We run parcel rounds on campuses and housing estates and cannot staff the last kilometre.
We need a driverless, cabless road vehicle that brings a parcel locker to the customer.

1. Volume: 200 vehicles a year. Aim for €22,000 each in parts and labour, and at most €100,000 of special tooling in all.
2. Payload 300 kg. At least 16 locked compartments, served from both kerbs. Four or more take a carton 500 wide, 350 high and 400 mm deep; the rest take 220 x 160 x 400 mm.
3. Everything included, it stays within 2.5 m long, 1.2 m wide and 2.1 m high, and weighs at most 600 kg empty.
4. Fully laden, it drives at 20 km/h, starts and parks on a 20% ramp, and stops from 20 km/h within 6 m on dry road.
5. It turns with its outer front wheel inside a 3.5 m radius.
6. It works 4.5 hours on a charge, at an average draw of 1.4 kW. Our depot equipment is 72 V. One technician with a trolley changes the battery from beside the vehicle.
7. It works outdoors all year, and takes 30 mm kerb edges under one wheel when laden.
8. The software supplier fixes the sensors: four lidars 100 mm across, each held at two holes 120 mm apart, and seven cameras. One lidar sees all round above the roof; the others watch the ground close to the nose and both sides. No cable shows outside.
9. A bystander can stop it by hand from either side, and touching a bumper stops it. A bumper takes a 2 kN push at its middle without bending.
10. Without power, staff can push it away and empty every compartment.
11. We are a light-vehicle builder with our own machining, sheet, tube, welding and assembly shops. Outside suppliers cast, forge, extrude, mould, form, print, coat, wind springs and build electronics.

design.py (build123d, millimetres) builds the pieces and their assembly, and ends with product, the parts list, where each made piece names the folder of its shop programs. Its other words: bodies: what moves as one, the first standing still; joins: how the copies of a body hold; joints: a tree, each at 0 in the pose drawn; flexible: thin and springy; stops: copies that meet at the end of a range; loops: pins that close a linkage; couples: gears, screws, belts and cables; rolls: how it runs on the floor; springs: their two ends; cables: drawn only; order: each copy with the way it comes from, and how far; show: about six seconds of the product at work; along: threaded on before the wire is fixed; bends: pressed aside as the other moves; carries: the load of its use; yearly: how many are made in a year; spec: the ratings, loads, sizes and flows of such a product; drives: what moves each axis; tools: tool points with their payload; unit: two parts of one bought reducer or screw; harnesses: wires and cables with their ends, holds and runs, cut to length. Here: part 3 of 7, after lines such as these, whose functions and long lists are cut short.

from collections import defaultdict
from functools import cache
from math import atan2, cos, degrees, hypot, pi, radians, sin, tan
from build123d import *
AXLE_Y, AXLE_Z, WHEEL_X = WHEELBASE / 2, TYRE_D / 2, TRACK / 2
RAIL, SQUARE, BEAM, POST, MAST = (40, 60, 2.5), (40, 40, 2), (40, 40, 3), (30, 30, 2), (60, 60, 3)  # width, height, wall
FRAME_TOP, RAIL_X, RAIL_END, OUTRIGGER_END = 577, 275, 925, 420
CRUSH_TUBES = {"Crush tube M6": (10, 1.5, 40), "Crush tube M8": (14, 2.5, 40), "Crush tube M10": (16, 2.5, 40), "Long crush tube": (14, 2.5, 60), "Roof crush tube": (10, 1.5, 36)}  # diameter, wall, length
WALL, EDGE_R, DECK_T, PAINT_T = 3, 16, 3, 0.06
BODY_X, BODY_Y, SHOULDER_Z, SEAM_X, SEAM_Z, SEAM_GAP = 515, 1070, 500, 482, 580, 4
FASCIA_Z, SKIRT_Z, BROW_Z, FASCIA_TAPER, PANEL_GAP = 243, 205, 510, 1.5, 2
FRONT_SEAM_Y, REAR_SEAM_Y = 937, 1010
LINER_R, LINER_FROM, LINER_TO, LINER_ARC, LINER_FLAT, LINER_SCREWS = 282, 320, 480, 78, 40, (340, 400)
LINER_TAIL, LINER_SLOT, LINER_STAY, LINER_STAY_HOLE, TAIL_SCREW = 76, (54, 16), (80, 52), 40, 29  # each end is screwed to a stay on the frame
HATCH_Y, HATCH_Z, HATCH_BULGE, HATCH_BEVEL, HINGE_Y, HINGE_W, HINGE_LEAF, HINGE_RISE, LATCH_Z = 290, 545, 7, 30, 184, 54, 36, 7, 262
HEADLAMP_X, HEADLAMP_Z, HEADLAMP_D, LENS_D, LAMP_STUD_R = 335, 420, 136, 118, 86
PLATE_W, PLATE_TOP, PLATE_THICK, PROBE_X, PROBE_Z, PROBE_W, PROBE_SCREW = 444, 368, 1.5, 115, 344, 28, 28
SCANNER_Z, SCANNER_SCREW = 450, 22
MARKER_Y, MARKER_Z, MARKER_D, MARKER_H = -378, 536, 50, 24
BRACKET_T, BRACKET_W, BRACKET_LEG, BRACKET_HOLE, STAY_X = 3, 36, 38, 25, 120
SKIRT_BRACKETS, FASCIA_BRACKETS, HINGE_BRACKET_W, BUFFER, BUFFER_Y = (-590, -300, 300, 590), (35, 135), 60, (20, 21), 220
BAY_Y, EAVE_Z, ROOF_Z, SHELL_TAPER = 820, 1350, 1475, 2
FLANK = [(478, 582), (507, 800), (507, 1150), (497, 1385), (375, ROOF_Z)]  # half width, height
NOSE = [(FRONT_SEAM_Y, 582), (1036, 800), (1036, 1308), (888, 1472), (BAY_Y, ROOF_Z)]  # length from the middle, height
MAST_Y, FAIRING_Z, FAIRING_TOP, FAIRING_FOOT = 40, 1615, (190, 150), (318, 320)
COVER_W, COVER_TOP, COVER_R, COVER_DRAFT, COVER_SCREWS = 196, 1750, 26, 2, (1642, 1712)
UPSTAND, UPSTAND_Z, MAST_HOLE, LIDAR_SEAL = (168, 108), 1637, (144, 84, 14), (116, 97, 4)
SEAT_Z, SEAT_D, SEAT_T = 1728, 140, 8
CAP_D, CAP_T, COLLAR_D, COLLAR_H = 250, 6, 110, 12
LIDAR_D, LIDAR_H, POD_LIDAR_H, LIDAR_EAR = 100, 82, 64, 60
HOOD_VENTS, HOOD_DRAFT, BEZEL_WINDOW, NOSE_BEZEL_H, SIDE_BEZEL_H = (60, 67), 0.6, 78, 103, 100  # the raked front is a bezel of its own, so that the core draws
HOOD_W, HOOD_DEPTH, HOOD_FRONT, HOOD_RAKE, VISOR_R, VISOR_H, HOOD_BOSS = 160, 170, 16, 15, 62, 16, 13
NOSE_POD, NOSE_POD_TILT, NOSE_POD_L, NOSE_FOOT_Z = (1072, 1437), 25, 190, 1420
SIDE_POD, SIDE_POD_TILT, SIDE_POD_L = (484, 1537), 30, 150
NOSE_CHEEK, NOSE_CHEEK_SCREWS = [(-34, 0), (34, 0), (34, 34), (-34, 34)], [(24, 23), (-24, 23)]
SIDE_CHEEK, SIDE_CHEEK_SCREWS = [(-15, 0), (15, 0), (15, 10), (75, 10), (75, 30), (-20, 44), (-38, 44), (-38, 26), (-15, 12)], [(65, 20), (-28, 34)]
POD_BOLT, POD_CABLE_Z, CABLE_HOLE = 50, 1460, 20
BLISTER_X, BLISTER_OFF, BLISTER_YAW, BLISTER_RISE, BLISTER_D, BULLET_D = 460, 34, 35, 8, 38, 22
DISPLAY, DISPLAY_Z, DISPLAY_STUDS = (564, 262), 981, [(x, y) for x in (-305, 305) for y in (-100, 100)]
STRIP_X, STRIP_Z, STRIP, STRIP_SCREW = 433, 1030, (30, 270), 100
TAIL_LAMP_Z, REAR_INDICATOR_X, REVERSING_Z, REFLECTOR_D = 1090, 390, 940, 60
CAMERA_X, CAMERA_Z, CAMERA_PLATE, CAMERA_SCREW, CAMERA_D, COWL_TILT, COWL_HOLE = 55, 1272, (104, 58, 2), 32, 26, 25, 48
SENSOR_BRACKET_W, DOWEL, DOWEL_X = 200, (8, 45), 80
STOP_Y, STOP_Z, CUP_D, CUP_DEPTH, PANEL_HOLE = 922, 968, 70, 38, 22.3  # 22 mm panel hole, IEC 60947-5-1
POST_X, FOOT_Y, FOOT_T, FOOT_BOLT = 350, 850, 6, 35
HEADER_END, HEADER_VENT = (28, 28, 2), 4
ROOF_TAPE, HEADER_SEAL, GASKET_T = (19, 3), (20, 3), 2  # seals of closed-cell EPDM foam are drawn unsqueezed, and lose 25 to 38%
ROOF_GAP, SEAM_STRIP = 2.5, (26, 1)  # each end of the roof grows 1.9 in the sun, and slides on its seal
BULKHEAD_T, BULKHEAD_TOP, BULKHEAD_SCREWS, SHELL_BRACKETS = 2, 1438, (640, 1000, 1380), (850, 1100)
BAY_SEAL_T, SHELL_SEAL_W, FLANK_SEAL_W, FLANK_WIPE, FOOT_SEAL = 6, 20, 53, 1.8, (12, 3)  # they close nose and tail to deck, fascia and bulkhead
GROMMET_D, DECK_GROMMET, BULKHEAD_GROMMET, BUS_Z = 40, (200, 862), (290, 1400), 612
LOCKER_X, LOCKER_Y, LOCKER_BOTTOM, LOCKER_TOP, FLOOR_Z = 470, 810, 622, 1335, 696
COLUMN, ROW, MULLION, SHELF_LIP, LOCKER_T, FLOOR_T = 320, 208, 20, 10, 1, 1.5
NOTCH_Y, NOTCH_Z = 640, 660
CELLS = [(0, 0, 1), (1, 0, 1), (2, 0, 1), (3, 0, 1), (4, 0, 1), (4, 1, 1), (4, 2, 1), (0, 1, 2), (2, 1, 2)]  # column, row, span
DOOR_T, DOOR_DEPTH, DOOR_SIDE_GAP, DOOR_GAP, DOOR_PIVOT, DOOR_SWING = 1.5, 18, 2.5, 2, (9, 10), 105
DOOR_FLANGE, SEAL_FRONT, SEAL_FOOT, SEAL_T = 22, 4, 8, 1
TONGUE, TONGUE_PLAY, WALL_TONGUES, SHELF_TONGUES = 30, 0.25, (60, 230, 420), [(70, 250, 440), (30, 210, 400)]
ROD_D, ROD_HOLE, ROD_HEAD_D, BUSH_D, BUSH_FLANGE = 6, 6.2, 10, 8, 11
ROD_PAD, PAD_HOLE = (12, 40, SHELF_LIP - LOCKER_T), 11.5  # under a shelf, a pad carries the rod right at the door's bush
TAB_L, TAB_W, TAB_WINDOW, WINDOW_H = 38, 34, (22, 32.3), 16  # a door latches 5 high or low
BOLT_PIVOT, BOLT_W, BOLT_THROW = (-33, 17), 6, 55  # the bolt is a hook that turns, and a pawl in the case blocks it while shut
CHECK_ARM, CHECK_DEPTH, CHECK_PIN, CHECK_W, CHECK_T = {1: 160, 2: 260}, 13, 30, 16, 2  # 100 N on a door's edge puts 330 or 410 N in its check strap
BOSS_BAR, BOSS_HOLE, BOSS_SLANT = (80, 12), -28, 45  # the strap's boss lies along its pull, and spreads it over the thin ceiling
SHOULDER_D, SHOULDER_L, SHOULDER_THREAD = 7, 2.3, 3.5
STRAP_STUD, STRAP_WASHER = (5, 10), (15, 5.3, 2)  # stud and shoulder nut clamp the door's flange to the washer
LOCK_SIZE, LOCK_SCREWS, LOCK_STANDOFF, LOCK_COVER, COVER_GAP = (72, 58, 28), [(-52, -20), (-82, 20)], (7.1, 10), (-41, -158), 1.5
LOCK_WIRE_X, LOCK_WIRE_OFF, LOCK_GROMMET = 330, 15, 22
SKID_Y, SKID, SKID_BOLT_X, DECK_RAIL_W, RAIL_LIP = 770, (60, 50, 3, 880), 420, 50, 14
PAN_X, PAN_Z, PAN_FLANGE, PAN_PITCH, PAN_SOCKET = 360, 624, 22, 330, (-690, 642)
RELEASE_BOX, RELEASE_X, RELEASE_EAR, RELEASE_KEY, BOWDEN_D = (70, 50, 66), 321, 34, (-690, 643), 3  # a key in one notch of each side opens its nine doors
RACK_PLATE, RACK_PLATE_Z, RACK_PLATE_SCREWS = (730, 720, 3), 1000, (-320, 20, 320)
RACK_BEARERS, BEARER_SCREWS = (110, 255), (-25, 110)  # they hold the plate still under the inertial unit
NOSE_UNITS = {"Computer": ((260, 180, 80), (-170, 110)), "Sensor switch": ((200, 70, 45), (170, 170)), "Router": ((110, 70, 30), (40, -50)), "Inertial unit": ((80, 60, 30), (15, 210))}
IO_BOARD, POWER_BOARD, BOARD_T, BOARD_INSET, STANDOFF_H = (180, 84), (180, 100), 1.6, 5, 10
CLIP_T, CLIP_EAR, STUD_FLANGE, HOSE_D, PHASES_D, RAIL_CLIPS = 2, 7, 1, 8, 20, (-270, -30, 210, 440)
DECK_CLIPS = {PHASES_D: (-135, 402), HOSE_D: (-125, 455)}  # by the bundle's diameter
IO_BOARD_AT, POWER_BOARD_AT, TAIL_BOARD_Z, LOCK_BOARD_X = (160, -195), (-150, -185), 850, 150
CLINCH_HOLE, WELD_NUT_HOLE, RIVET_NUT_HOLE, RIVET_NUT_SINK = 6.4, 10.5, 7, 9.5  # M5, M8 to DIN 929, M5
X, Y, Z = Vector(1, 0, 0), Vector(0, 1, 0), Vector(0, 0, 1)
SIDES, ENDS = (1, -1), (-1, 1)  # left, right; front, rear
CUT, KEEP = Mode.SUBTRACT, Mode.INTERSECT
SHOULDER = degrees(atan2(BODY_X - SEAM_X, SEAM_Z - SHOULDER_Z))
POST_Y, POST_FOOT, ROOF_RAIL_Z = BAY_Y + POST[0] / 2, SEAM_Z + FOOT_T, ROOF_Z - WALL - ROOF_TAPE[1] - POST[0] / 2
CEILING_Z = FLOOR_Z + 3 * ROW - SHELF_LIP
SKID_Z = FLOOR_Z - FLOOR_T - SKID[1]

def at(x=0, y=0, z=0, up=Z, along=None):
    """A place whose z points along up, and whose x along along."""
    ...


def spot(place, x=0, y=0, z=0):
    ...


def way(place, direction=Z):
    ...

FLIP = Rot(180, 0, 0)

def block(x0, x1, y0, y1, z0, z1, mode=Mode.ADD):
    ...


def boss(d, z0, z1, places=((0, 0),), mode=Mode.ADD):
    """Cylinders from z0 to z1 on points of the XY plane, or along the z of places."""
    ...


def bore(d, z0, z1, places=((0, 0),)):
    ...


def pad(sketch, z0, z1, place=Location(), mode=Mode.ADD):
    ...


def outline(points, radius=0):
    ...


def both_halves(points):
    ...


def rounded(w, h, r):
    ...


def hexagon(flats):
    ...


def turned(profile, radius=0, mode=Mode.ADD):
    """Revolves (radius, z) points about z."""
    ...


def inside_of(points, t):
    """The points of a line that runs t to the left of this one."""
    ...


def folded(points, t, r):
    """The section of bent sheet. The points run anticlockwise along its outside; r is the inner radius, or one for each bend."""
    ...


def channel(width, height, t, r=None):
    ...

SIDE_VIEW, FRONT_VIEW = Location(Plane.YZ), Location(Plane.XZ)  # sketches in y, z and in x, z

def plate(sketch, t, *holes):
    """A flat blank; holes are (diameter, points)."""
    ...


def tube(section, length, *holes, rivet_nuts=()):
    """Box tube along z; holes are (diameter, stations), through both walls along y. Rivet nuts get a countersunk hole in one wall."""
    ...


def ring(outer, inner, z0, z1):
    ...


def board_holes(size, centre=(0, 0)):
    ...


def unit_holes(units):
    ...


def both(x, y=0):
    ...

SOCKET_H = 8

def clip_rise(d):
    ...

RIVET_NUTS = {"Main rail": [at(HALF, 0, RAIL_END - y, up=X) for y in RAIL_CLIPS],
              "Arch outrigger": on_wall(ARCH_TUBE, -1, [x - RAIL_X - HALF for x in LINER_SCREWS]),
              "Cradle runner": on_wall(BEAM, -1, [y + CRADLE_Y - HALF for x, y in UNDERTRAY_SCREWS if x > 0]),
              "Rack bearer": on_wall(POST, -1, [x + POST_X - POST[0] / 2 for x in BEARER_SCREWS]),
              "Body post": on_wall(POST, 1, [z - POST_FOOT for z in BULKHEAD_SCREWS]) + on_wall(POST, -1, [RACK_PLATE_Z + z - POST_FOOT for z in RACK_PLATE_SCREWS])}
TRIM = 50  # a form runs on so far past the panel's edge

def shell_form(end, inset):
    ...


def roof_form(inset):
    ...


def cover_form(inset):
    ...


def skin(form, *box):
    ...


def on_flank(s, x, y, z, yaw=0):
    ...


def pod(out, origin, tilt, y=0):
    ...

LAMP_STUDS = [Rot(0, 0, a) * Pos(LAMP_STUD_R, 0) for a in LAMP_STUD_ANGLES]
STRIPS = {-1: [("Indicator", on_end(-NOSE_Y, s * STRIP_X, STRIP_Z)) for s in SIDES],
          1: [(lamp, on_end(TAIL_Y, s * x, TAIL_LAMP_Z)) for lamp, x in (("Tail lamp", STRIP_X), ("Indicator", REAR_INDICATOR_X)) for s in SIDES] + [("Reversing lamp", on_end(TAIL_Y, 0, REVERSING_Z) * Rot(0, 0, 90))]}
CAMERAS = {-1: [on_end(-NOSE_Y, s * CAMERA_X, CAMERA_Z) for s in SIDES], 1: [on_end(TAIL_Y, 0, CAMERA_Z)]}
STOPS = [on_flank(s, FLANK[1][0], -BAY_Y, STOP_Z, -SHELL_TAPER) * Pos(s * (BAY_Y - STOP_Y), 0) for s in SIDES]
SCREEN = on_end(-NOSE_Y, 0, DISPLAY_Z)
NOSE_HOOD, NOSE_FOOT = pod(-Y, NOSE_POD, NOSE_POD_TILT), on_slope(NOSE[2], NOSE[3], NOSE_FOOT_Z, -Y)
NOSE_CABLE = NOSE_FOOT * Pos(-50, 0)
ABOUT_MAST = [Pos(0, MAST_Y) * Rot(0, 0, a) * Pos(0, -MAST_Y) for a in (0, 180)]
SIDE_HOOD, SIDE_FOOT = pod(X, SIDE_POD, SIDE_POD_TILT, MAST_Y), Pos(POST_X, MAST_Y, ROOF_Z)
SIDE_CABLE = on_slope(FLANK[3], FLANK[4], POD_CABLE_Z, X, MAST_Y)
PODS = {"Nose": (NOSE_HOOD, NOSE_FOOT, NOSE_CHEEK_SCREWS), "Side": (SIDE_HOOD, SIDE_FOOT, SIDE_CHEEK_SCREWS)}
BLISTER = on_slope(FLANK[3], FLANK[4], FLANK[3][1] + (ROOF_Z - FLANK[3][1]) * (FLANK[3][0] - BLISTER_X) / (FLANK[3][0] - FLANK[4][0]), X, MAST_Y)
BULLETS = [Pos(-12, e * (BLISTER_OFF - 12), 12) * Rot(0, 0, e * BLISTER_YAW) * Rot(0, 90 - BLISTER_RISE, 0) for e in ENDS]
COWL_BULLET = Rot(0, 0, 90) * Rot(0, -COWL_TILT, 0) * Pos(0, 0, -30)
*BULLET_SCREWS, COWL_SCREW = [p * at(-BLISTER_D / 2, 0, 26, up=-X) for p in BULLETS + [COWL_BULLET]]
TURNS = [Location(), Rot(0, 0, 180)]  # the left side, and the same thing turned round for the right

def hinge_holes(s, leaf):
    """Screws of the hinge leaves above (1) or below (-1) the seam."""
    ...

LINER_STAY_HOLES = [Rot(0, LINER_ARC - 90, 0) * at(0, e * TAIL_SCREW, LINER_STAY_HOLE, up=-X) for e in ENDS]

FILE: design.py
def make_liner_stay():
    width, tab = LINER_STAY
    with BuildPart() as stay:
        pad(folded([(-tab * cos(radians(LINER_ARC)), tab * sin(radians(LINER_ARC))), (0, 0), (BRACKET_LEG, 0)], BRACKET_T, BRACKET_T), -width / 2, width / 2, FRONT_VIEW)
        bore(5, -BRACKET_T, 0, LINER_STAY_HOLES)
    return stay.part


def panel_bracket(angle, tab, width=BRACKET_W):
    """A leg along x for a clinch nut, and a tab at that angle to it, which is bonded to a panel."""
    with BuildPart() as bracket:
        pad(folded([(tab * cos(radians(angle)), tab * sin(radians(angle))), (0, 0), (BRACKET_LEG, 0)], BRACKET_T, BRACKET_T), -width / 2, width / 2, FRONT_VIEW)
        bore(CLINCH_HOLE, 0, BRACKET_T, [(BRACKET_HOLE, 0)])
    return bracket.part


def make_shoulder_bracket():
    return panel_bracket(90 + SHOULDER, 32)


def make_stay_bracket():
    return panel_bracket(90, 60)


def make_shell_bracket():
    return panel_bracket(90 - SHELL_TAPER, 55)


DECK_EDGE = (FRAME_TOP - SHOULDER_Z) * tan(radians(SHOULDER)) + WALL / cos(radians(SHOULDER))
UNDER_DECK = at(0, 0, -DECK_EDGE, up=-Y, along=-Z)
SHOULDER_BRACKETS = [on_flank(s, BODY_X, y, FRAME_TOP) * UNDER_DECK for s in SIDES for y in SKIRT_BRACKETS]
SHOULDER_BRACKETS += [on_flank(s, BODY_X, e * AXLE_Y, FRAME_TOP, e * FASCIA_TAPER) * Pos(s * e * y, 0) * UNDER_DECK for e in ENDS for s in SIDES for y in FASCIA_BRACKETS]
HINGE_BRACKETS = [on_flank(s, BODY_X, e * HINGE_Y, FRAME_TOP) * UNDER_DECK for s in SIDES for e in ENDS]
BODY_BOLTS = [(s * POST_X + k * FOOT_BOLT, e * FOOT_Y) for e in ENDS for s in SIDES for k in ENDS]
RAIL_BOLTS = [(s * RAIL_X, e * SKID_Y) for e in ENDS for s in SIDES]
DECK_GROMMETS = [(s * DECK_GROMMET[0], e * DECK_GROMMET[1]) for e in ENDS for s in SIDES]
DECK_CLIP_HOLES = {d: (x, y + clip_rise(d) + CLIP_EAR) for d, (x, y) in DECK_CLIPS.items()}


def make_hinge_bracket():
    """Backs a hatch hinge through the skirt, and leads its torque into the deck."""
    with BuildPart() as bracket:
        add(panel_bracket(90 + SHOULDER, 26, HINGE_BRACKET_W))
        bore(5.5, -10, 0, [HINGE_BRACKETS[0].inverse() * p for p in hinge_holes(1, 1)[:2]])
    return bracket.part


def make_deck():
    x = SEAM_X - WALL - 1.5
    front, rear = FRONT_SEAM_Y - 8, REAR_SEAM_Y - 6
    edge = [(x - (y - AXLE_Y) * tan(radians(FASCIA_TAPER)), e * y) for e, y in ((-1, front), (-1, AXLE_Y), (1, AXLE_Y), (1, rear))]
    with BuildSketch() as sheet:
        add(outline(both_halves(edge)))
        fillet([v for v in sheet.vertices() if abs(v.Y) > AXLE_Y + 1], 24)
    return plate(sheet.sketch, DECK_T, (11, BODY_BOLTS), (9, RAIL_BOLTS), (GROMMET_D, DECK_GROMMETS), (5.5, DECK_CLIP_HOLES.values()), (7, [tuple(spot(p, BRACKET_HOLE))[:2] for p in SHOULDER_BRACKETS + HINGE_BRACKETS]))


# ---- Upper body

def shell_holes(end):
    """(diameter, places) of the round holes in the nose or tail."""
    holes = [(12, [p for _, p in STRIPS[end]]), (4.5, [p * Pos(0, e * STRIP_SCREW) for _, p in STRIPS[end] for e in ENDS]), (CAMERA_D + 2, CAMERAS[end][-1:]), (4.5, [p * Pos(*q) for p in CAMERAS[end] for q in both(CAMERA_SCREW)])]
    return holes + [(COWL_HOLE, CAMERAS[end][:1]), (CABLE_HOLE, [NOSE_CABLE]), (6.6, [NOSE_FOOT * Pos(0, e * POD_BOLT) for e in ENDS])] * (end < 0)


STOP_POCKETS = [at(*p.position, up=X * s, along=Z) for s, p in zip(SIDES, STOPS)]


def shell(end):
    with BuildPart() as panel:
        skin(lambda inset: shell_form(end, inset), -600, 600, end * BAY_Y, end * 1200, SEAM_Z + SEAM_GAP, 1600)
        for d, places in shell_holes(end):
            bore(d, -10, 10, places)
        if end < 0:
            pad(rounded(DISPLAY[0] + 2, DISPLAY[1] + 2, 21), -10, 10, SCREEN, CUT)
            bore(CUP_D, -10, 10, STOP_POCKETS)
    return panel.part


def make_nose_shell():
    return shell(-1)


def make_tail_shell():
    return shell(1)


ROOF_HOLES = [(16, [p for b in BULLETS for p in both(*tuple(spot(BLISTER, b.position.X, b.position.Y, -1))[:2])]), (12, [p for e in ENDS for p in both(POST_X, MAST_Y + e * POD_BOLT)])]


def make_roof():
    with BuildPart() as panel:
        skin(roof_form, -600, 600, ROOF_GAP - BAY_Y, BAY_Y - ROOF_GAP, EAVE_Z, 1700)
        pad(rounded(*MAST_HOLE), UPSTAND_Z - WALL, UPSTAND_Z, Pos(0, MAST_Y), CUT)
        bore(CABLE_HOLE, -10, 10, [turn * SIDE_CABLE for turn in ABOUT_MAST])
        for d, places in ROOF_HOLES:
            bore(d, 1390, 1700, places)
    return panel.part


def make_roof_tape():
    """Thick enough to let the roof grow 2 mm in the sun."""
    return plate(rounded(ROOF_TAPE[0], 2 * (BAY_Y - 16), 1), ROOF_TAPE[1], (12, [(0, MAST_Y + e * POD_BOLT) for e in ENDS]))


def under_seam(inset, width, t):
    """A band that follows the roof from eave to eave, so far under its outside."""
    contour = inside_of(both_halves([(flank_x(EAVE_Z), EAVE_Z), *FLANK[3:]]), inset)
    with BuildPart() as band:
        pad(folded(contour, t, EDGE_R - inset - t), -width / 2, width / 2, FRONT_VIEW)
    return band.part


def make_seam_strip():
    return under_seam(WALL + ROOF_TAPE[1] - SEAM_STRIP[1], *SEAM_STRIP)


def make_header_seal():
    return under_seam(WALL + ROOF_TAPE[1] - SEAM_STRIP[1] - HEADER_SEAL[1], *HEADER_SEAL)


def make_lidar_seal():
    return ring(*LIDAR_SEAL[:2], 0, LIDAR_SEAL[2])


COVER_HOLES = [t * Pos(COVER_W / 2, 0, FAIRING_Z) * Rot(0, -COVER_DRAFT, 0) * at(0, 0, z - FAIRING_Z, up=X) for t in TURNS for z in COVER_SCREWS]
SEAT_SCREWS = both(LIDAR_EAR)


def make_mast_cover():
    with BuildPart() as cover:
        skin(cover_form, -200, 200, -200, 200, FAIRING_Z + 0.5, 1800)
        bore(LIDAR_D + 4, COVER_TOP - 10, COVER_TOP)
        bore(5.5, -10, 10, COVER_HOLES)
    return cover.part


def make_mast_saddle():
    top, bottom = SEAT_Z + WALL, COVER_SCREWS[0] - 14
    half = [(COVER_W / 2 - WALL / cos(radians(COVER_DRAFT)) - (z - FAIRING_Z) * tan(radians(COVER_DRAFT)), z) for z in (bottom, top)]
    with BuildPart() as saddle:
        pad(folded(both_halves(half), WALL, WALL), -40, 40, FRONT_VIEW)
        bore(5.5, SEAT_Z, top, SEAT_SCREWS)
        bore(CABLE_HOLE, SEAT_Z, top)
        bore(CLINCH_HOLE, -10, 0, COVER_HOLES)
    return saddle.part


def make_lidar_seat():
    return plate(rounded(SEAT_D, 80, 14), SEAT_T, (5, SEAT_SCREWS), (CABLE_HOLE, [(0, 0)]))


COLLAR_SCREWS = [Rot(0, 0, a) * at(COLLAR_D / 2, 0, -COLLAR_H / 2, up=X) for a in (-20, 100, 220)]


def lidar_case(h):
    r = LIDAR_D / 2
    turned([(0, 0), (r, 0), (r, 22), (r - 1, 23), (r - 1, h - COLLAR_H - 1), (r, h - COLLAR_H), (r, h - 1), (r - 1, h), (0, h)])
    pad(rounded(2 * LIDAR_EAR + 16, 18, 8), 0, 5)
    bore(5.5, 0, 5, SEAT_SCREWS)


def make_mast_lidar():
    with BuildPart() as lidar:
        lidar_case(LIDAR_H)
        boss(12, -6, 0)  # cable outlet
        bore(4, -14, 0, [Pos(0, 0, LIDAR_H) * p for p in COLLAR_SCREWS])
    return lidar.part


POD_OUTLET = at(0, LIDAR_D / 2 + 4, 8, up=Y)


def make_pod_lidar():
    with BuildPart() as lidar:
        lidar_case(POD_LIDAR_H)
        boss(12, -6, 0, [POD_OUTLET])
    return lidar.part


def make_mast_cap():
    with BuildPart() as cap:
        boss(CAP_D, 0, CAP_T)
    return cap.part


def make_cap_collar():
    with BuildPart() as collar:
        add(ring(COLLAR_D, LIDAR_D + 2, -COLLAR_H, 0))
        bore(4.5, -6, 1, COLLAR_SCREWS)
    return collar.part


POD_BOLTS, HOOD_TAPER = [(0, e * POD_BOLT) for e in ENDS], tan(radians(HOOD_DRAFT))


def on_cheek(kind, e, x, z):
    """A pod bracket's cheeks are bent to lie flat on the drafted inside of its hood. x counts along the bend, z looks outward."""
    place, foot, _ = PODS[kind]
    wall = Plane(foot.inverse() * place * at(0, e * (HOOD_W / 2 - WALL), -WALL, up=(0, e, HOOD_TAPER)))
    return at(*wall.intersect(Axis((x, 0, z), Y)), up=wall.z_dir, along=wall.z_dir.cross(Z))


def cheek_holes(kind):
    return [on_cheek(kind, e, x, z) for e in ENDS for x, z in PODS[kind][2]]


RAKE = pod(X, (HOOD_FRONT, -VISOR_H), 90 + HOOD_RAKE)  # the hood's raked front: x runs down it, z looks out


def hood_body(length, inset):
    r, edge = VISOR_R - inset, 4 - inset
    with BuildPart() as body:
        with BuildSketch(Pos((HOOD_FRONT - length) / 2, 0, -inset)):
            Rectangle(HOOD_FRONT + length - 2 * inset, HOOD_W - 2 * inset)
        extrude(amount=HOOD_DEPTH, dir=-Z, taper=-HOOD_DRAFT)
        fillet(body.edges().group_by(Axis.Z)[-1].sort_by(Axis.X)[0], 30 - inset)
        fillet([e for e in body.edges() if abs(e.center().Y) > 1 and (e.center().Z > -inset - 0.1 or e.center().X < 20 - length)], 12 - inset)
        turned([(0, -inset), (r - edge, -inset), (r, -4), (r + 0.5, -VISOR_H), (0, -VISOR_H)])
    return body.part


def hood_trim(place, under):
    """What lies beyond a hood's rim: the skin under it, and the room in front of its raked edges."""
    rim = HOOD_FRONT - WALL / cos(radians(HOOD_RAKE))
    with BuildPart() as trim:
        pad(outline([(rim, -VISOR_H), (rim - 250 * tan(radians(HOOD_RAKE)), -VISOR_H - 250), (150, -VISOR_H - 250), (150, -VISOR_H)]), -HOOD_W, HOOD_W, FRONT_VIEW)
        add(place.inverse() * under)
    return trim.part


def hood(place, length, under, screws=()):
    """A lidar's hood, drawn about the lidar's axis."""
    ears = [(0, e * LIDAR_EAR) for e in ENDS]
    with BuildPart() as part:
        add(hood_body(length, 0))
        add(hood_body(length, WALL), mode=CUT)
        add(hood_trim(place, under), mode=CUT)
        with Locations(*[(*ear, -(HOOD_BOSS + WALL) / 2) for ear in ears]):
            Cone(4.8, 4.9, HOOD_BOSS - WALL)
        bore(3.8, -HOOD_BOSS, -1.5, ears)
        for screw_hole in screws:
            bore(5.5, -1, 5, [place.inverse() * screw_hole])
    return part.part


def make_nose_hood():
    return hood(NOSE_HOOD, NOSE_POD_L, shell_form(-1, -1), [NOSE_FOOT * p for p in cheek_holes("Nose")])


def make_side_hood():
    return hood(SIDE_HOOD, SIDE_POD_L, roof_form(-1), [SIDE_FOOT * p for p in cheek_holes("Side")])


def bezel(height, vents=()):
    """The frame round a lidar's window."""
    with BuildPart() as frame:
        pad(outline([(1, -HOOD_W / 2), (height, -HOOD_W / 2 - 1), (height, HOOD_W / 2 + 1), (1, HOOD_W / 2)]), -WALL, 0)
        block(0, BEZEL_WINDOW, -LIDAR_D / 2 - 2, LIDAR_D / 2 + 2, -WALL, 0, CUT)
        for y in (e * y for y in vents for e in ENDS):
            pad(rounded(44, 3, 1.4), -WALL, 0, Pos(36, y), CUT)
    return frame.part


def make_nose_bezel():
    return bezel(NOSE_BEZEL_H, HOOD_VENTS)


def make_side_bezel():
    return bezel(SIDE_BEZEL_H)


def pod_bracket(kind, cheek):
    heel = on_cheek(kind, 1, 0, 0)
    with BuildPart() as bracket:
        pad(folded([(-HOOD_W, 0), (0, 0), (-60 * way(heel).Z / hypot(*tuple(way(heel))[:2]), 60)], BRACKET_T, BRACKET_T), -100, 100, at(*heel.position, along=way(heel, X)) * SIDE_VIEW)
        pad(outline(cheek), -HOOD_W, 0, FRONT_VIEW, KEEP)
        mirror(about=Plane.XZ)
        bore(6.6, 0, BRACKET_T, POD_BOLTS)
        bore(CLINCH_HOLE, -BRACKET_T - 1, 1, cheek_holes(kind))
    return bracket.part


def make_nose_pod_bracket():
    return pod_bracket("Nose", NOSE_CHEEK)


def make_side_pod_bracket():
    return pod_bracket("Side", SIDE_CHEEK)


def make_camera_blister():
    with BuildPart() as blister:
        pad(outline([(-34, -46), (24, -76), (38, -40), (38, 40), (24, 76), (-34, 46)], 10), 0, 3.5)
        boss(BLISTER_D, 0, 44, BULLETS)
        with Locations(*BULLETS):
            Sphere(BLISTER_D / 2 - 0.5)
        block(-100, 100, -100, 100, -50, 0, CUT)
        bore(BULLET_D + 0.4, 14, 45, BULLETS)
        bore(10, -6, 14, BULLETS)
        bore(14, 0, 14, [tuple(p.position)[:2] for p in BULLETS])
        bore(5, -10, 1, BULLET_SCREWS)
    return blister.part


def make_bullet_camera():
    with BuildPart() as camera:
        turned([(0, -3), (3.5, -3), (3.5, 14), (BULLET_D / 2, 14), (BULLET_D / 2, 44), (8, 45), (6, 44), (0, 45.5)])
    return camera.part


CAMERA_LEAD, PROBE_LEAD, STRIP_LEAD = (Pos(0, 0, z) * FLIP for z in (-WALL - 28, -WALL - 24, -8))
DISPLAY_LEADS = [Pos(x, y, -WALL - 35.5) * FLIP for x, y in ((-130, 20), (200, -35))]


def make_camera_plate():
    return plate(rounded(*CAMERA_PLATE[:2], 8), CAMERA_PLATE[2], (CAMERA_D + 1, [(0, 0)]), (4.5, both(CAMERA_SCREW)))


def make_camera_cowl():
    """Tilts the left front camera toward the road."""
    with BuildPart() as cowl:
        pad(rounded(*CAMERA_PLATE[:2], 8), 0, CAMERA_PLATE[2])
        boss(BLISTER_D, 10, 44, [COWL_BULLET])
        bore(BULLET_D + 0.4, 14, 45, [COWL_BULLET])
        bore(10, 0, 14, [COWL_BULLET])
        bore(5, -10, 1, [COWL_SCREW])
        bore(4.5, 0, CAMERA_PLATE[2], both(CAMERA_SCREW))
    return cowl.part


DOWELS = [at(s * DOWEL_X, -FOOT_Y, ROOF_RAIL_Z, up=-Y) for s in SIDES]


def make_sensor_bracket():
    """Carries the nose lidar and both front cameras behind the skin, and docks on two dowels of the skeleton."""
    _, corner, _ = inside_of(NOSE[1:4], WALL)
    knee = spot(NOSE_FOOT, -28, 0, -WALL)
    tread, half = knee.Z - BRACKET_T, SENSOR_BRACKET_W / 2
    with BuildPart() as bracket:
        pad(folded([(-FOOT_Y - 20, knee.Z), (knee.Y, knee.Z), (-corner.X, corner.Y), (-corner.X, CAMERA_Z - 34)], BRACKET_T, EDGE_R - WALL - BRACKET_T), -half, half, SIDE_VIEW)
        pad(folded([(-FOOT_Y - 20, tread), (-FOOT_Y - 2, tread), (-FOOT_Y - 2, ROOF_RAIL_Z + 13)], BRACKET_T, BRACKET_T), -half, half, SIDE_VIEW)
        pad(rounded(60, 40, 10), tread, knee.Z, Pos(0, -FOOT_Y - 34), CUT)  # way for the lidar's lead
        bore(6.6, -WALL - BRACKET_T, 0, [NOSE_FOOT * Pos(*p) for p in POD_BOLTS])
        for d, place in zip((COWL_HOLE, CAMERA_D + 2), CAMERAS[-1]):
            bore(d, -WALL - BRACKET_T, 0, [place])
        bore(4.5, -WALL - BRACKET_T, 0, [p * Pos(*q) for p in CAMERAS[-1] for q in both(CAMERA_SCREW)])
        bore(DOWEL[0] + 0.2, 0, 10, DOWELS)
    return bracket.part


def make_camera():
    with BuildPart() as camera:
        pad(rounded(2 * CAMERA_SCREW + 14, 34, 6), -WALL - 8, -WALL)
        pad(rounded(32, 32, 4), -WALL - 28, -WALL)
        turned([(0, -WALL), (CAMERA_D / 2, -WALL), (CAMERA_D / 2, 12), (10, 13), (9, 11), (0, 13)])
        bore(4, -WALL - 8, -WALL, both(CAMERA_SCREW))  # cameras and lamps are sold with a gasket, which is drawn as part of the flange
    return camera.part


def make_display():
    back = -WALL - 1.5
    with BuildPart() as display:
        pad(rounded(*DISPLAY, 20), back, 0)
        pad(rounded(DISPLAY[0] + 76, DISPLAY[1] + 24, 10), back - 2, back)
        pad(rounded(DISPLAY[0] + 10, DISPLAY[1] + 10, 10), back - 34, back)
        bore(6.5, back - 2, back, DISPLAY_STUDS)
    return display.part


def make_display_gasket():
    with BuildPart() as gasket:
        pad(rounded(DISPLAY[0] + 20, DISPLAY[1] + 22, 12), 0, GASKET_T)
        pad(rounded(DISPLAY[0] + 2, DISPLAY[1] + 2, 21), 0, GASKET_T, mode=CUT)
    return gasket.part


def make_headlamp():
    back = -WALL - 1.5
    with BuildPart() as lamp:
        turned([(0, -6), (30, -8), (LENS_D / 2, -13), (HEADLAMP_D / 2 - 5, -14), (HEADLAMP_D / 2 - 2, 0), (HEADLAMP_D / 2, 0), (HEADLAMP_D / 2, -28), (44, -58), (0, -58)])
        for p in LAMP_STUDS:
            pad(rounded(40, 20, 8), back - 2, back, p * Pos(-10, 0))
        bore(HEADLAMP_D - 10, -8, 0)
        bore(6.5, back - 2, back, LAMP_STUDS)
    return lamp.part


def make_strip_lamp():
    with BuildPart() as lamp:
        with BuildSketch():
            SlotOverall(STRIP[1], STRIP[0], rotation=90)
        extrude(amount=9)
        fillet(lamp.edges().group_by(Axis.Z)[-1], 4)
        boss(10, -8, 0)
        bore(4, 0, 6.5, [(0, e * STRIP_SCREW) for e in ENDS])
    return lamp.part


def make_reflector():
    with BuildPart() as reflector:
        turned([(0, 0), (REFLECTOR_D / 2, 0), (REFLECTOR_D / 2, 4), (REFLECTOR_D / 2 - 2, 6), (0, 6)])
    return reflector.part


def make_marker_lamp():
    with BuildPart() as lamp:
        with BuildSketch(Plane.XZ):
            with BuildLine():
                Polyline((0, MARKER_H), (0, -16), (8, -16), (8, 0), (MARKER_D / 2, 0), (MARKER_D / 2, 5), (MARKER_D / 2 - 3, 5))
                RadiusArc((0, MARKER_H), (MARKER_D / 2 - 3, 5), MARKER_H)
            make_face()
        revolve(axis=Axis.Z)
    return lamp.part


def make_number_plate():
    x, z = PROBE_X, PROBE_Z - (PLATE_TOP + FASCIA_Z) / 2
    return plate(rounded(PLATE_W, PLATE_TOP - FASCIA_Z, 6), PLATE_THICK, (22, both(x, z)), (4.5, both(x + PROBE_SCREW, z)))


def make_probe():
    with BuildPart() as probe:
        boss(21, -WALL, PLATE_THICK + 4)
        block(-14, PROBE_SCREW + 7, -13, 13, -WALL - 8, -WALL)
        boss(24, -WALL - 24, -WALL)
        bore(4, -WALL - 8, -WALL, [(PROBE_SCREW, 0)])
    return probe.part


def make_probe_bezel():
    return plate(rounded(PROBE_W, PROBE_W, 3), 4, (21, [(0, 0)]))


def make_scanner():
    with BuildPart() as scanner:
        pad(rounded(62, 48, 5), 0, 37)
        fillet(scanner.edges().group_by(Axis.Z)[-1], 1.5)
        pad(rounded(70, 56, 5) - rounded(60, 46, 4), 16, 17, mode=CUT)  # the seam of its cover
        boss(6, 24, 26, [at(x, 0, 28, up=Y) for x, _ in both(SCANNER_SCREW)])  # screw heads
        boss(6, 31, 33, [at(0, 4, 28, up=X)])
        boss(48, 20, 72, [at(0, 0, 12, up=-Y)])
        boss(10, 28, 38, [at(0, 14, 30, up=-X)])
        block(-30, 30, -80, 0, -20, 0, CUT)
        boss(14, -10, 0)
        bore(4, 0, 9, both(SCANNER_SCREW))
    return scanner.part


CUP_INSIDE = [(0, -WALL), (CUP_D / 2, -WALL), (CUP_D / 2 - 8, -CUP_DEPTH), (PANEL_HOLE / 2, -CUP_DEPTH), (PANEL_HOLE / 2, -CUP_DEPTH - 2), (0, -CUP_DEPTH - 2)]


def make_button_cup():
    r = CUP_D / 2
    with BuildPart() as cup:
        turned([(0, -WALL), (r + 9, -WALL), (r + 9, -WALL - 2), (r + 1.6, -WALL - 2), (r - 6.4, -CUP_DEPTH - 2), (0, -CUP_DEPTH - 2)])
        turned(CUP_INSIDE, mode=CUT)
    return cup.part


def make_stop_body():
    with BuildPart() as body:
        turned([(0, -13), (11, -13), (11, 0), (14.75, 0), (14.75, 11), (9.15, 11), (9.15, 5), (0, 5)])
    return body.part


def make_stop_head():
    with BuildPart() as head:
        boss(30, 20, 39)
        fillet(head.edges().group_by(Axis.Z)[-1], 9)
        boss(18, 10, 20)
    return head.part


def make_stop_nut():
    with BuildPart() as nut:
        add(ring(29, 22, -8, -2))
        bore(2.9, -8, -2, PolarLocations(14.5, 12).locations)
    return nut.part


def make_stop_contacts():
    with BuildPart() as contacts:
        pad(rounded(29.5, 29.5, 2), -19, -13)
        block(-10, 10, -19, 19, -47, -19)
        boss(12, -47 - SOCKET_H, -47)  # M12 socket
    return contacts.part


# ---- Skeleton

HEADER_HALF = POST_X + POST[0] / 2
RACK_PLATE_HOLES = [p for z in RACK_PLATE_SCREWS for p in both(POST_X, z)] + [(x, z) for z in RACK_BEARERS for x in BEARER_SCREWS]


def make_body_foot():
    return plate(rounded(2 * FOOT_BOLT + 36, 2 * (FOOT_Y - BAY_Y), 6), FOOT_T, (11, both(FOOT_BOLT)))

def make_body_post():
    return tube(POST, ROOF_RAIL_Z - POST[0] / 2 - POST_FOOT, rivet_nuts=RIVET_NUTS["Body post"])


def make_header():
    return tube(POST, 2 * HEADER_HALF)


def make_front_header():
    return tube(POST, 2 * HEADER_HALF, (DOWEL[0] - 0.03, [HEADER_HALF + s * DOWEL_X for s in SIDES]))


def make_header_end():
    """Welded over a header's end, it keeps the tube square where post and roof rail meet. Its hole vents the weld."""
    return plate(rounded(*HEADER_END[:2], 3), HEADER_END[2], (HEADER_VENT, [(0, 0)]))


def make_rack_bearer():
    return tube(POST, 2 * POST_X - POST[0], rivet_nuts=RIVET_NUTS["Rack bearer"])


def make_roof_rail():
    return tube(POST, 2 * BAY_Y, (CRUSH_TUBES["Roof crush tube"][0] + 0.25, [BAY_Y + MAST_Y + e * POD_BOLT for e in ENDS]))


def make_mast_bearer():
    return tube(POST, 2 * POST_X - POST[0])


def make_mast_post():
    return tube(MAST, SEAT_Z - SEAT_T - ROOF_RAIL_Z + POST[0] / 2)


def flank_x(z):
    (x0, z0), (x1, z1) = next(pair for pair in zip(FLANK, FLANK[1:]) if z <= pair[1][1])
    return x0 + (x1 - x0) * (z - z0) / (z1 - z0)


def bulkhead(standoffs):
    _, eave, ridge = inside_of(FLANK[2:], WALL + ROOF_TAPE[1] + 0.4)
    edge = [(x - WALL - 1.5, z) for x, z in FLANK[:3]] + [tuple(p)[:2] for p in (eave, eave + (ridge - eave) * ((BULKHEAD_TOP - eave.Y) / (ridge.Y - eave.Y)))]
    return plate(outline(both_halves(edge), 12), BULKHEAD_T, (6, [p for z in BULKHEAD_SCREWS for p in both(POST_X, z)]), (GROMMET_D, both(*BULKHEAD_GROMMET) + [(0, BUS_Z)]),
                 (7, [p for z in SHELL_BRACKETS for p in both(FLANK[1][0] - WALL - BRACKET_HOLE, z)]), *standoffs)


def make_front_bulkhead():
    return bulkhead([])


def make_rear_bulkhead():
    return bulkhead([(4.2, board_holes(IO_BOARD, (0, TAIL_BOARD_Z)))])


def shell_seal(seam):
    """Lies over the joint of deck and fascia, and the shell's lower edge squeezes it: the dark seam between the bodies."""
    with BuildPart() as seal:
        for inset, mode in ((0.5, Mode.ADD), (SHELL_SEAL_W, CUT)):
            side = [(FLANK[0][0] - inset - (y - BAY_Y) * tan(radians(SHELL_TAPER)), y) for y in (BAY_Y - TRIM - inset, seam - inset)]
            pad(outline(both_halves(side), EDGE_R), 0, BAY_SEAL_T, mode=mode)
        block(-BODY_X, BODY_X, 0, BAY_Y, 0, BAY_SEAL_T, CUT)
    return seal.part


def make_nose_seal():
    return shell_seal(FRONT_SEAM_Y)


def make_tail_seal():
    return shell_seal(REAR_SEAM_Y)


def make_flank_seal():
    """Stuck on a bulkhead from the deck to the eave, round the shell's brackets; its edge wipes the shell."""
    heights = (SEAM_Z + BAY_SEAL_T, FLANK[1][1], FLANK[2][1], EAVE_Z)
    edge = [(flank_x(z) - WALL + FLANK_WIPE, z) for z in heights]
    with BuildPart() as seal:
        pad(outline(edge + [(x - FLANK_SEAL_W, z) for x, z in reversed(edge)]), -BAY_SEAL_T / 2, BAY_SEAL_T / 2)
        for z in SHELL_BRACKETS:
            block(FLANK[1][0] - WALL - BRACKET_LEG, BODY_X, z - BRACKET_W / 2, z + BRACKET_W / 2, -BAY_SEAL_T, BAY_SEAL_T, CUT)
    return seal.part


def make_foot_seal():
    return plate(rounded(2 * FLANK[0][0] - 2, FOOT_SEAL[0], 1), FOOT_SEAL[1])


def make_electronics_plate():
    return plate(rounded(*RACK_PLATE[:2], 10), RACK_PLATE[2], (5.5, unit_holes(NOSE_UNITS)), (6, RACK_PLATE_HOLES),
                 (4.2, board_holes(IO_BOARD, IO_BOARD_AT) + board_holes(POWER_BOARD, POWER_BOARD_AT)))


# ---- Locker

RAIL_GROMMET, SKID_GROMMET = at(0, -DECK_RAIL_W / 2, BUS_Z - SEAM_Z, up=Y), at(LOCK_WIRE_X, SKID[2] - SKID[0] / 2, SKID[1] / 2, up=-Y)


def make_deck_rail():
    """Its lip guides the locker's skid as that slides in."""
    h, length, foot, lip = SKID_Z - SEAM_Z, SKID[3], DECK_RAIL_W / 2, SKID[0] / 2 + 1 + BRACKET_T
    with BuildPart() as rail:
        pad(folded([(10, h), (-foot, h), (-foot, 0), (foot, 0)], BRACKET_T, BRACKET_T), -length / 2, length / 2, SIDE_VIEW)
        pad(folded([(0, h - BRACKET_T), (lip, h - BRACKET_T), (lip, h + RAIL_LIP)], BRACKET_T, BRACKET_T), -length / 2, length / 2, SIDE_VIEW)
        bore(9, 0, BRACKET_T, both(RAIL_X))
        bore(18, h - BRACKET_T, h, both(RAIL_X))  # lets the bolts and the key through
        bore(10, h - BRACKET_T, h, both(SKID_BOLT_X))
        bore(GROMMET_D, 0, BRACKET_T, [RAIL_GROMMET])
    return rail.part


def make_locker_skid():
    w, h, t, length = SKID
    with BuildPart() as skid:
        pad(channel(w, h, t), -length / 2, length / 2, SIDE_VIEW)
        bore(WELD_NUT_HOLE, 0, t, both(SKID_BOLT_X))
        bore(LOCK_GROMMET, 0, t, [SKID_GROMMET])
    return skid.part


def make_skid_end():
    return plate(rounded(*SKID[:2], 2), SKID[2])


def mullion_y(k):
    return (k - 2.5) * COLUMN


def web_y(k):
    """The face of a divider on which the locks of the cells before it sit."""
    return mullion_y(k) - MULLION / 2


def cell_z(row):
    return FLOOR_Z + row * ROW


def lock_z(row, span):
    return cell_z(row) + (span * ROW - SHELF_LIP) / 2


def door_size(span):
    return span * COLUMN - MULLION - 2 * DOOR_SIDE_GAP, span * ROW - SHELF_LIP - 2 * DOOR_GAP


ROD_X, ROD_OFF = LOCKER_X - DOOR_PIVOT[0], MULLION / 2 + DOOR_SIDE_GAP + DOOR_PIVOT[1]
TALL_DIVIDERS, SHORT_DIVIDERS = (0, 2, 4, 5), (1, 3)
DIVIDERS = ["Hinge wall", "Short divider", "Tall divider", "Short divider", "Shelf divider", "Lock wall"]
SHELVES = {2: [(0, 1), (2, 1)], 1: [(4, 1), (4, 2)]}  # by span: column, and the row above


def turned_round(points):
    return [(s * x, s * y) for s in SIDES for x, y in points]


def rod_holes(columns):
    return turned_round([(ROD_X, mullion_y(k) + ROD_OFF) for k in columns])


def wire_hole(k):
    """Where the lock wires of a divider drop through the floor, under their covers."""
    return LOCK_WIRE_X, web_y(k) - LOCK_WIRE_OFF


def tongues(centres, size, mode=Mode.ADD):
    """Tongues that locate a sheet in the next and are plug-welded from outside; with CUT, their slots."""
    with Locations(*centres):
        Box(*[s + TONGUE_PLAY * (mode == CUT) for s in size], mode=mode)


MIDDLE_TONGUES = [k * COLUMN for k in range(-2, 3)]


def wall_slots(dividers, z, t):
    tongues([(*p, z) for p in turned_round([(x, web_y(k) + LOCKER_T / 2) for k in dividers for x in WALL_TONGUES])], (TONGUE, LOCKER_T, t), CUT)
    tongues([(0, y, z) for y in MIDDLE_TONGUES], (LOCKER_T, TONGUE, t), CUT)


def shelf_edges(divider):
    """(edge, row) of the shelves that begin (0) or end (1) at a divider."""
    return [(edge, row) for span, cells in SHELVES.items() for k, row in cells for edge in (0, 1) if k + edge * span == divider]


def lock_seats(divider):
    return [at(LOCKER_X, 0, lock_z(row, span) - FLOOR_Z, up=-Y) for k, row, span in CELLS if k + span == divider]


def floor_standoffs():
    return [flange * Pos(*p) for flange in PAN_FLANGES for p in PAN_SCREWS] + [turn * RELEASE_AT * Pos(*p) for turn in TURNS for p in RELEASE_EARS]


def make_locker_floor():
    with BuildPart() as floor:
        pad(folded(both_halves([(LOCKER_X, LOCKER_BOTTOM), (LOCKER_X, FLOOR_Z)]), FLOOR_T, FLOOR_T), -LOCKER_Y, LOCKER_Y, FRONT_VIEW)
        for e in ENDS:
            block(-LOCKER_X, LOCKER_X, e * NOTCH_Y, e * LOCKER_Y, LOCKER_BOTTOM, NOTCH_Z, CUT)
        for d, points in ((ROD_HOLE, rod_holes(range(5))), (LOCK_GROMMET + 0.2, turned_round([wire_hole(k) for k in range(1, 6)])), (4.2, turned_round([(LOCK_BOARD_X + y, x) for x, y in board_holes(IO_BOARD)]))):
            bore(d, FLOOR_Z - FLOOR_T, FLOOR_Z, points)
        bore(LOCK_STANDOFF[0], -FLOOR_T, 0, floor_standoffs())
        wall_slots(range(6), FLOOR_Z - FLOOR_T / 2, FLOOR_T)
    return floor.part


def make_locker_top():
    with BuildPart() as top:
        pad(channel(2 * LOCKER_X, LOCKER_TOP - CEILING_Z, LOCKER_T), -LOCKER_Y, LOCKER_Y, FRONT_VIEW)
        bore(ROD_HOLE, 0, LOCKER_T, rod_holes(TALL_DIVIDERS[:3]))
        wall_slots(TALL_DIVIDERS, LOCKER_T / 2, LOCKER_T)
    return top.part


def make_middle_wall():
    height, middle = CEILING_Z - FLOOR_Z, LOCKER_T / 2
    with BuildPart() as wall:
        block(-LOCKER_Y, LOCKER_Y, 0, height, 0, LOCKER_T)
        tongues([(y, z, middle) for y in MIDDLE_TONGUES for z in (-middle, height + middle)], (TONGUE, LOCKER_T, LOCKER_T))
        tongues([(s * web_y(k + n + 0.25), row * ROW - middle, middle) for s in SIDES for span, cells in SHELVES.items() for k, row in cells for n in range(span)], (TONGUE, LOCKER_T, LOCKER_T), CUT)
    return wall.part


def divider(k):
    height, middle = CEILING_Z - FLOOR_Z if k in TALL_DIVIDERS else ROW - LOCKER_T, LOCKER_T / 2
    with BuildPart() as part:
        pad(folded([(middle, 0), (LOCKER_X, 0), (LOCKER_X, MULLION)], LOCKER_T, LOCKER_T), 0, height)
        if k in SHORT_DIVIDERS:
            block(LOCKER_X - 4, LOCKER_X, 0, MULLION, ROW - SHELF_LIP, ROW, CUT)  # room for the shelf's lip
        tongues([(x, middle, z) for x in WALL_TONGUES for z in (-middle, height + middle)], (TONGUE, LOCKER_T, LOCKER_T))
        for edge, row in shelf_edges(k):
            tongues([(x, middle, row * ROW - middle) for x in SHELF_TONGUES[edge]], (TONGUE, LOCKER_T, LOCKER_T), CUT)
        for seat in lock_seats(k):
            bore(LOCK_STANDOFF[0], -LOCKER_T, 0, [seat * Pos(*p) for p in LOCK_SCREWS])
    return part.part


def make_hinge_wall():
    return divider(0)


def make_short_divider():
    return divider(1)


def make_tall_divider():
    return divider(2)


def make_shelf_divider():
    return divider(4)


def make_lock_wall():
    return divider(5)


def shelf(span):
    """From the web of one divider to the next; y counts from the first web."""
    middle = LOCKER_T / 2
    with BuildPart() as part:
        pad(folded([(LOCKER_X, -SHELF_LIP), (LOCKER_X, 0), (middle, 0)], LOCKER_T, LOCKER_T), -span * COLUMN, -LOCKER_T, FRONT_VIEW)
        block(LOCKER_X - 4, LOCKER_X, 0, MULLION + 0.3, -SHELF_LIP, 0, CUT)  # room for the mullion
        tongues([(x, edge * span * COLUMN + middle, -middle) for edge in (0, 1) for x in SHELF_TONGUES[edge]], (TONGUE, LOCKER_T, LOCKER_T))
        tongues([(0, (n + 0.25) * COLUMN, -middle) for n in range(span)], (LOCKER_T, TONGUE, LOCKER_T))
        bore(ROD_HOLE, -LOCKER_T, 0, [(ROD_X, MULLION / 2 + ROD_OFF)])
        bore(LOCK_GROMMET, -LOCKER_T, 0, [(LOCK_WIRE_X, span * COLUMN - LOCK_WIRE_OFF)])
        if span > 1:  # over the short divider, whose hinge rod's head lies flush
            tongues([(x, COLUMN + middle, -middle) for x in WALL_TONGUES], (TONGUE, LOCKER_T, LOCKER_T), CUT)
            bore(ROD_HEAD_D + 0.5, -LOCKER_T, 0, [(ROD_X, COLUMN + MULLION / 2 + ROD_OFF)])
    return part.part


def make_wide_shelf():
    return shelf(2)


def make_narrow_shelf():
    return shelf(1)


def make_rod_pad():
    """Welded into the corner of shelf and divider."""
    with BuildPart() as bar:
        Box(*ROD_PAD, align=(Align.CENTER, Align.CENTER, Align.MAX))
        bore(ROD_HOLE, -ROD_PAD[2], 0, [(0, PAD_HOLE)])
    return bar.part


def check_eye(span):
    """Where the check strap hangs under a door's top flange; z points down."""
    return at(DOOR_PIVOT[1] + CHECK_ARM[span], door_size(span)[1] - DOOR_T, -CHECK_DEPTH, up=-Y, along=-Z)


def door_bushes(span):
    return [at(DOOR_PIVOT[1], y, -DOOR_PIVOT[0], up=-Y) for y in (0, door_size(span)[1] - DOOR_T)]


def door(span):
    """A folded pan; x runs from the hinge edge, y up, and the face is at z = 0. A tab of the free edge takes the lock's bolt."""
    (w, h), relief = door_size(span), 2 * DOOR_T + 0.5
    with BuildPart() as pan:
        pad(folded([(h, -DOOR_FLANGE), (h, 0), (0, 0), (0, -DOOR_FLANGE)], DOOR_T, DOOR_T), relief, w - relief, SIDE_VIEW)
        pad(folded([(w, -DOOR_DEPTH), (w, 0), (0, 0), (0, 6 - DOOR_DEPTH)], DOOR_T, DOOR_T), relief - h, -relief, FRONT_VIEW)
        block(w - DOOR_T, w, (h - TAB_W) / 2, (h + TAB_W) / 2, -TAB_L, -DOOR_DEPTH)
        block(w - DOOR_T, w, (h - WINDOW_H) / 2, (h + WINDOW_H) / 2, -TAB_WINDOW[1], -TAB_WINDOW[0], CUT)
        bore(BUSH_D, -DOOR_T, 0, door_bushes(span))
        bore(STRAP_STUD[0], -DOOR_T, 0, [check_eye(span)])
    return pan.part


def make_small_door():
    return door(1)


def make_large_door():
    return door(2)


def make_door_bush():
    with BuildPart() as bush:
        boss(BUSH_FLANGE, 0, DOOR_GAP)
        boss(BUSH_D, -DOOR_T, 0)
        bore(ROD_D + 0.1, -DOOR_T, DOOR_GAP)
    return bush.part


def check_strap(span):
    """Swings on the door, and slides on a pin under the cell's ceiling until its slot ends."""
    eye, pin_, play = Vector(CHECK_ARM[span], DOOR_PIVOT[0] - CHECK_DEPTH), Vector(0, -CHECK_PIN), 0.3
    shut, opened = pin_.length - 2, (eye.rotate(Axis.Z, DOOR_SWING) - eye - pin_).length - play / 2
    with BuildSketch() as strap:
        with Locations((opened / 2 + 1, 0)):
            SlotCenterToCenter(opened + 2, CHECK_W)
        with Locations(((shut + opened) / 2, 0)):
            SlotCenterToCenter(opened - shut, SHOULDER_D + play, mode=CUT)
    return plate(strap.sketch, CHECK_T, (SHOULDER_D + play, [(0, 0)]))


def make_short_check_strap():
    return check_strap(1)


def make_long_check_strap():
    return check_strap(2)


STRAP_BOSSES = {"Low strap boss": DOOR_GAP + SHOULDER_THREAD, "High strap boss": DOOR_GAP + SHOULDER_THREAD + SHELF_LIP - LOCKER_T}


def make_strap_boss(name):
    with BuildPart() as bar:
        Box(*BOSS_BAR, STRAP_BOSSES[name], align=(Align.CENTER, Align.CENTER, Align.MAX))
        bore(5, -STRAP_BOSSES[name], 0, [(BOSS_HOLE, 0)])
    return bar.part


def make_shoulder_screw():
    with BuildPart() as screw:
        boss(5, -SHOULDER_THREAD, 0)
        boss(SHOULDER_D, 0, SHOULDER_L)
        boss(11, SHOULDER_L, SHOULDER_L + 2.7)
        pad(hexagon(3), SHOULDER_L, SHOULDER_L + 2.7, mode=CUT)
    return screw.part


def make_strap_stud():
    with BuildPart() as stud:
        boss(STRAP_STUD[0], 0, STRAP_STUD[1])  # its ribbed head is pressed flush into the sheet
    return stud.part


def make_shoulder_nut():
    with BuildPart() as nut:
        boss(SHOULDER_D, 0, SHOULDER_L)
        pad(hexagon(10), SHOULDER_L, SHOULDER_L + 4)
        bore(5, 0, SHOULDER_L + 4)
    return nut.part


def make_door_seal(span, under_shelf=False):
    """Lines a cell's mouth, drawn in its door's place; the lip wipes the door's flanges."""
    w, h = door_size(span)
    left, right, low = LOCKER_T - MULLION - DOOR_SIDE_GAP, w + DOOR_SIDE_GAP, -DOOR_GAP
    high, back = h + DOOR_GAP + (SHELF_LIP - LOCKER_T) * under_shelf, -SEAL_FRONT - SEAL_FOOT
    with BuildPart() as seal:
        block(left, right, low, high, back, -SEAL_FRONT)
        block(left + SEAL_T, right - SEAL_T, low + SEAL_T, high - SEAL_T, back, -SEAL_FRONT - SEAL_T, CUT)
        block(0, w, 0, h, back, 0, CUT)  # the lip is drawn as the door bends it
        bore(11, low, high, [at(DOOR_PIVOT[1], 0, -DOOR_PIVOT[0] - 2, up=Y)])  # room for the hinge rod
        bore(BUSH_FLANGE + 1, 0, DOOR_GAP, door_bushes(span)[:1])
        if under_shelf:
            block(left, left + ROD_PAD[1], high - ROD_PAD[2], high, back, 0, CUT)
    return seal.part


ROD_END = FLOOR_Z - FLOOR_T - 10
ROD_TOPS = {"Long hinge rod": CEILING_Z + LOCKER_T, "Short hinge rod": cell_z(1) - LOCKER_T}
ROD_HEAD = (ROD_HEAD_D, LOCKER_T)


def hinge_rod(name):
    with BuildPart() as rod:
        boss(ROD_D, ROD_END - ROD_TOPS[name], 0)
        boss(ROD_HEAD[0], 0, ROD_HEAD[1])
    return rod.part


def make_long_hinge_rod():
    return hinge_rod("Long hinge rod")


def make_short_hinge_rod():
    return hinge_rod("Short hinge rod")


BOLT_AXIS, RELEASE_PORT = at(BOLT_PIVOT[0], 0, BOLT_PIVOT[1], up=-Y), at(-98, -18, 20, up=-X)


def make_lock():
    """x counts from the door's face, z from the divider."""
    with BuildPart() as lock:
        pad(rounded(*LOCK_SIZE[:2], 3), 0, LOCK_SIZE[2], Pos(-56, 0))
        block(-TAB_L - 0.3, 0, -TAB_W / 2 - 2, TAB_W / 2 + 2, 0, 6, CUT)
        block(BOLT_PIVOT[0] - 8, 0, -BOLT_W / 2 - 0.1, BOLT_W / 2 + 0.1, 0, BOLT_PIVOT[1] + 9, CUT)
        boss(5, -BOLT_W, BOLT_W, [BOLT_AXIS])
        boss(6, -8, 0, [RELEASE_PORT])  # takes the sheath of the cable that lifts the pawl
        bore(LOCK_STANDOFF[0] + 0.3, 0, LOCK_STANDOFF[1], LOCK_SCREWS)
        bore(4.5, 0, LOCK_SIZE[2], LOCK_SCREWS)
    return lock.part


def make_lock_bolt():
    """The hook lies square in front of the bar of the door's tab: a blade in the door's gap can only press it further shut."""
    x, z = BOLT_PIVOT
    with BuildPart() as bolt:
        boss(14, -BOLT_W / 2, BOLT_W / 2, [BOLT_AXIS])
        pad(outline([(x + 1, z), (x + 1, 0.5), (x + 3.5, 0.5), (x + 6, 8), (x + 6, z)]), -BOLT_W / 2, BOLT_W / 2, FRONT_VIEW)
        bore(5.06, -BOLT_W, BOLT_W, [BOLT_AXIS])
    return bolt.part


RELEASE_AT = Pos(RELEASE_X, RELEASE_KEY[0], FLOOR_Z - FLOOR_T) * FLIP
RELEASE_EARS = [(0, e * RELEASE_EAR) for e in ENDS]
RELEASE_BARREL = at(RELEASE_BOX[0] / 2, 0, FLOOR_Z - FLOOR_T - RELEASE_KEY[1], up=X)
RELEASE_OUTLETS = [at(x, -RELEASE_BOX[1] / 2 - 6, z, up=-Y) for z in (40, 48, 56) for x in (-12, -20, -28)]
KEY_HOLE = at(PAN_X - LOCKER_T, *RELEASE_KEY, up=X)
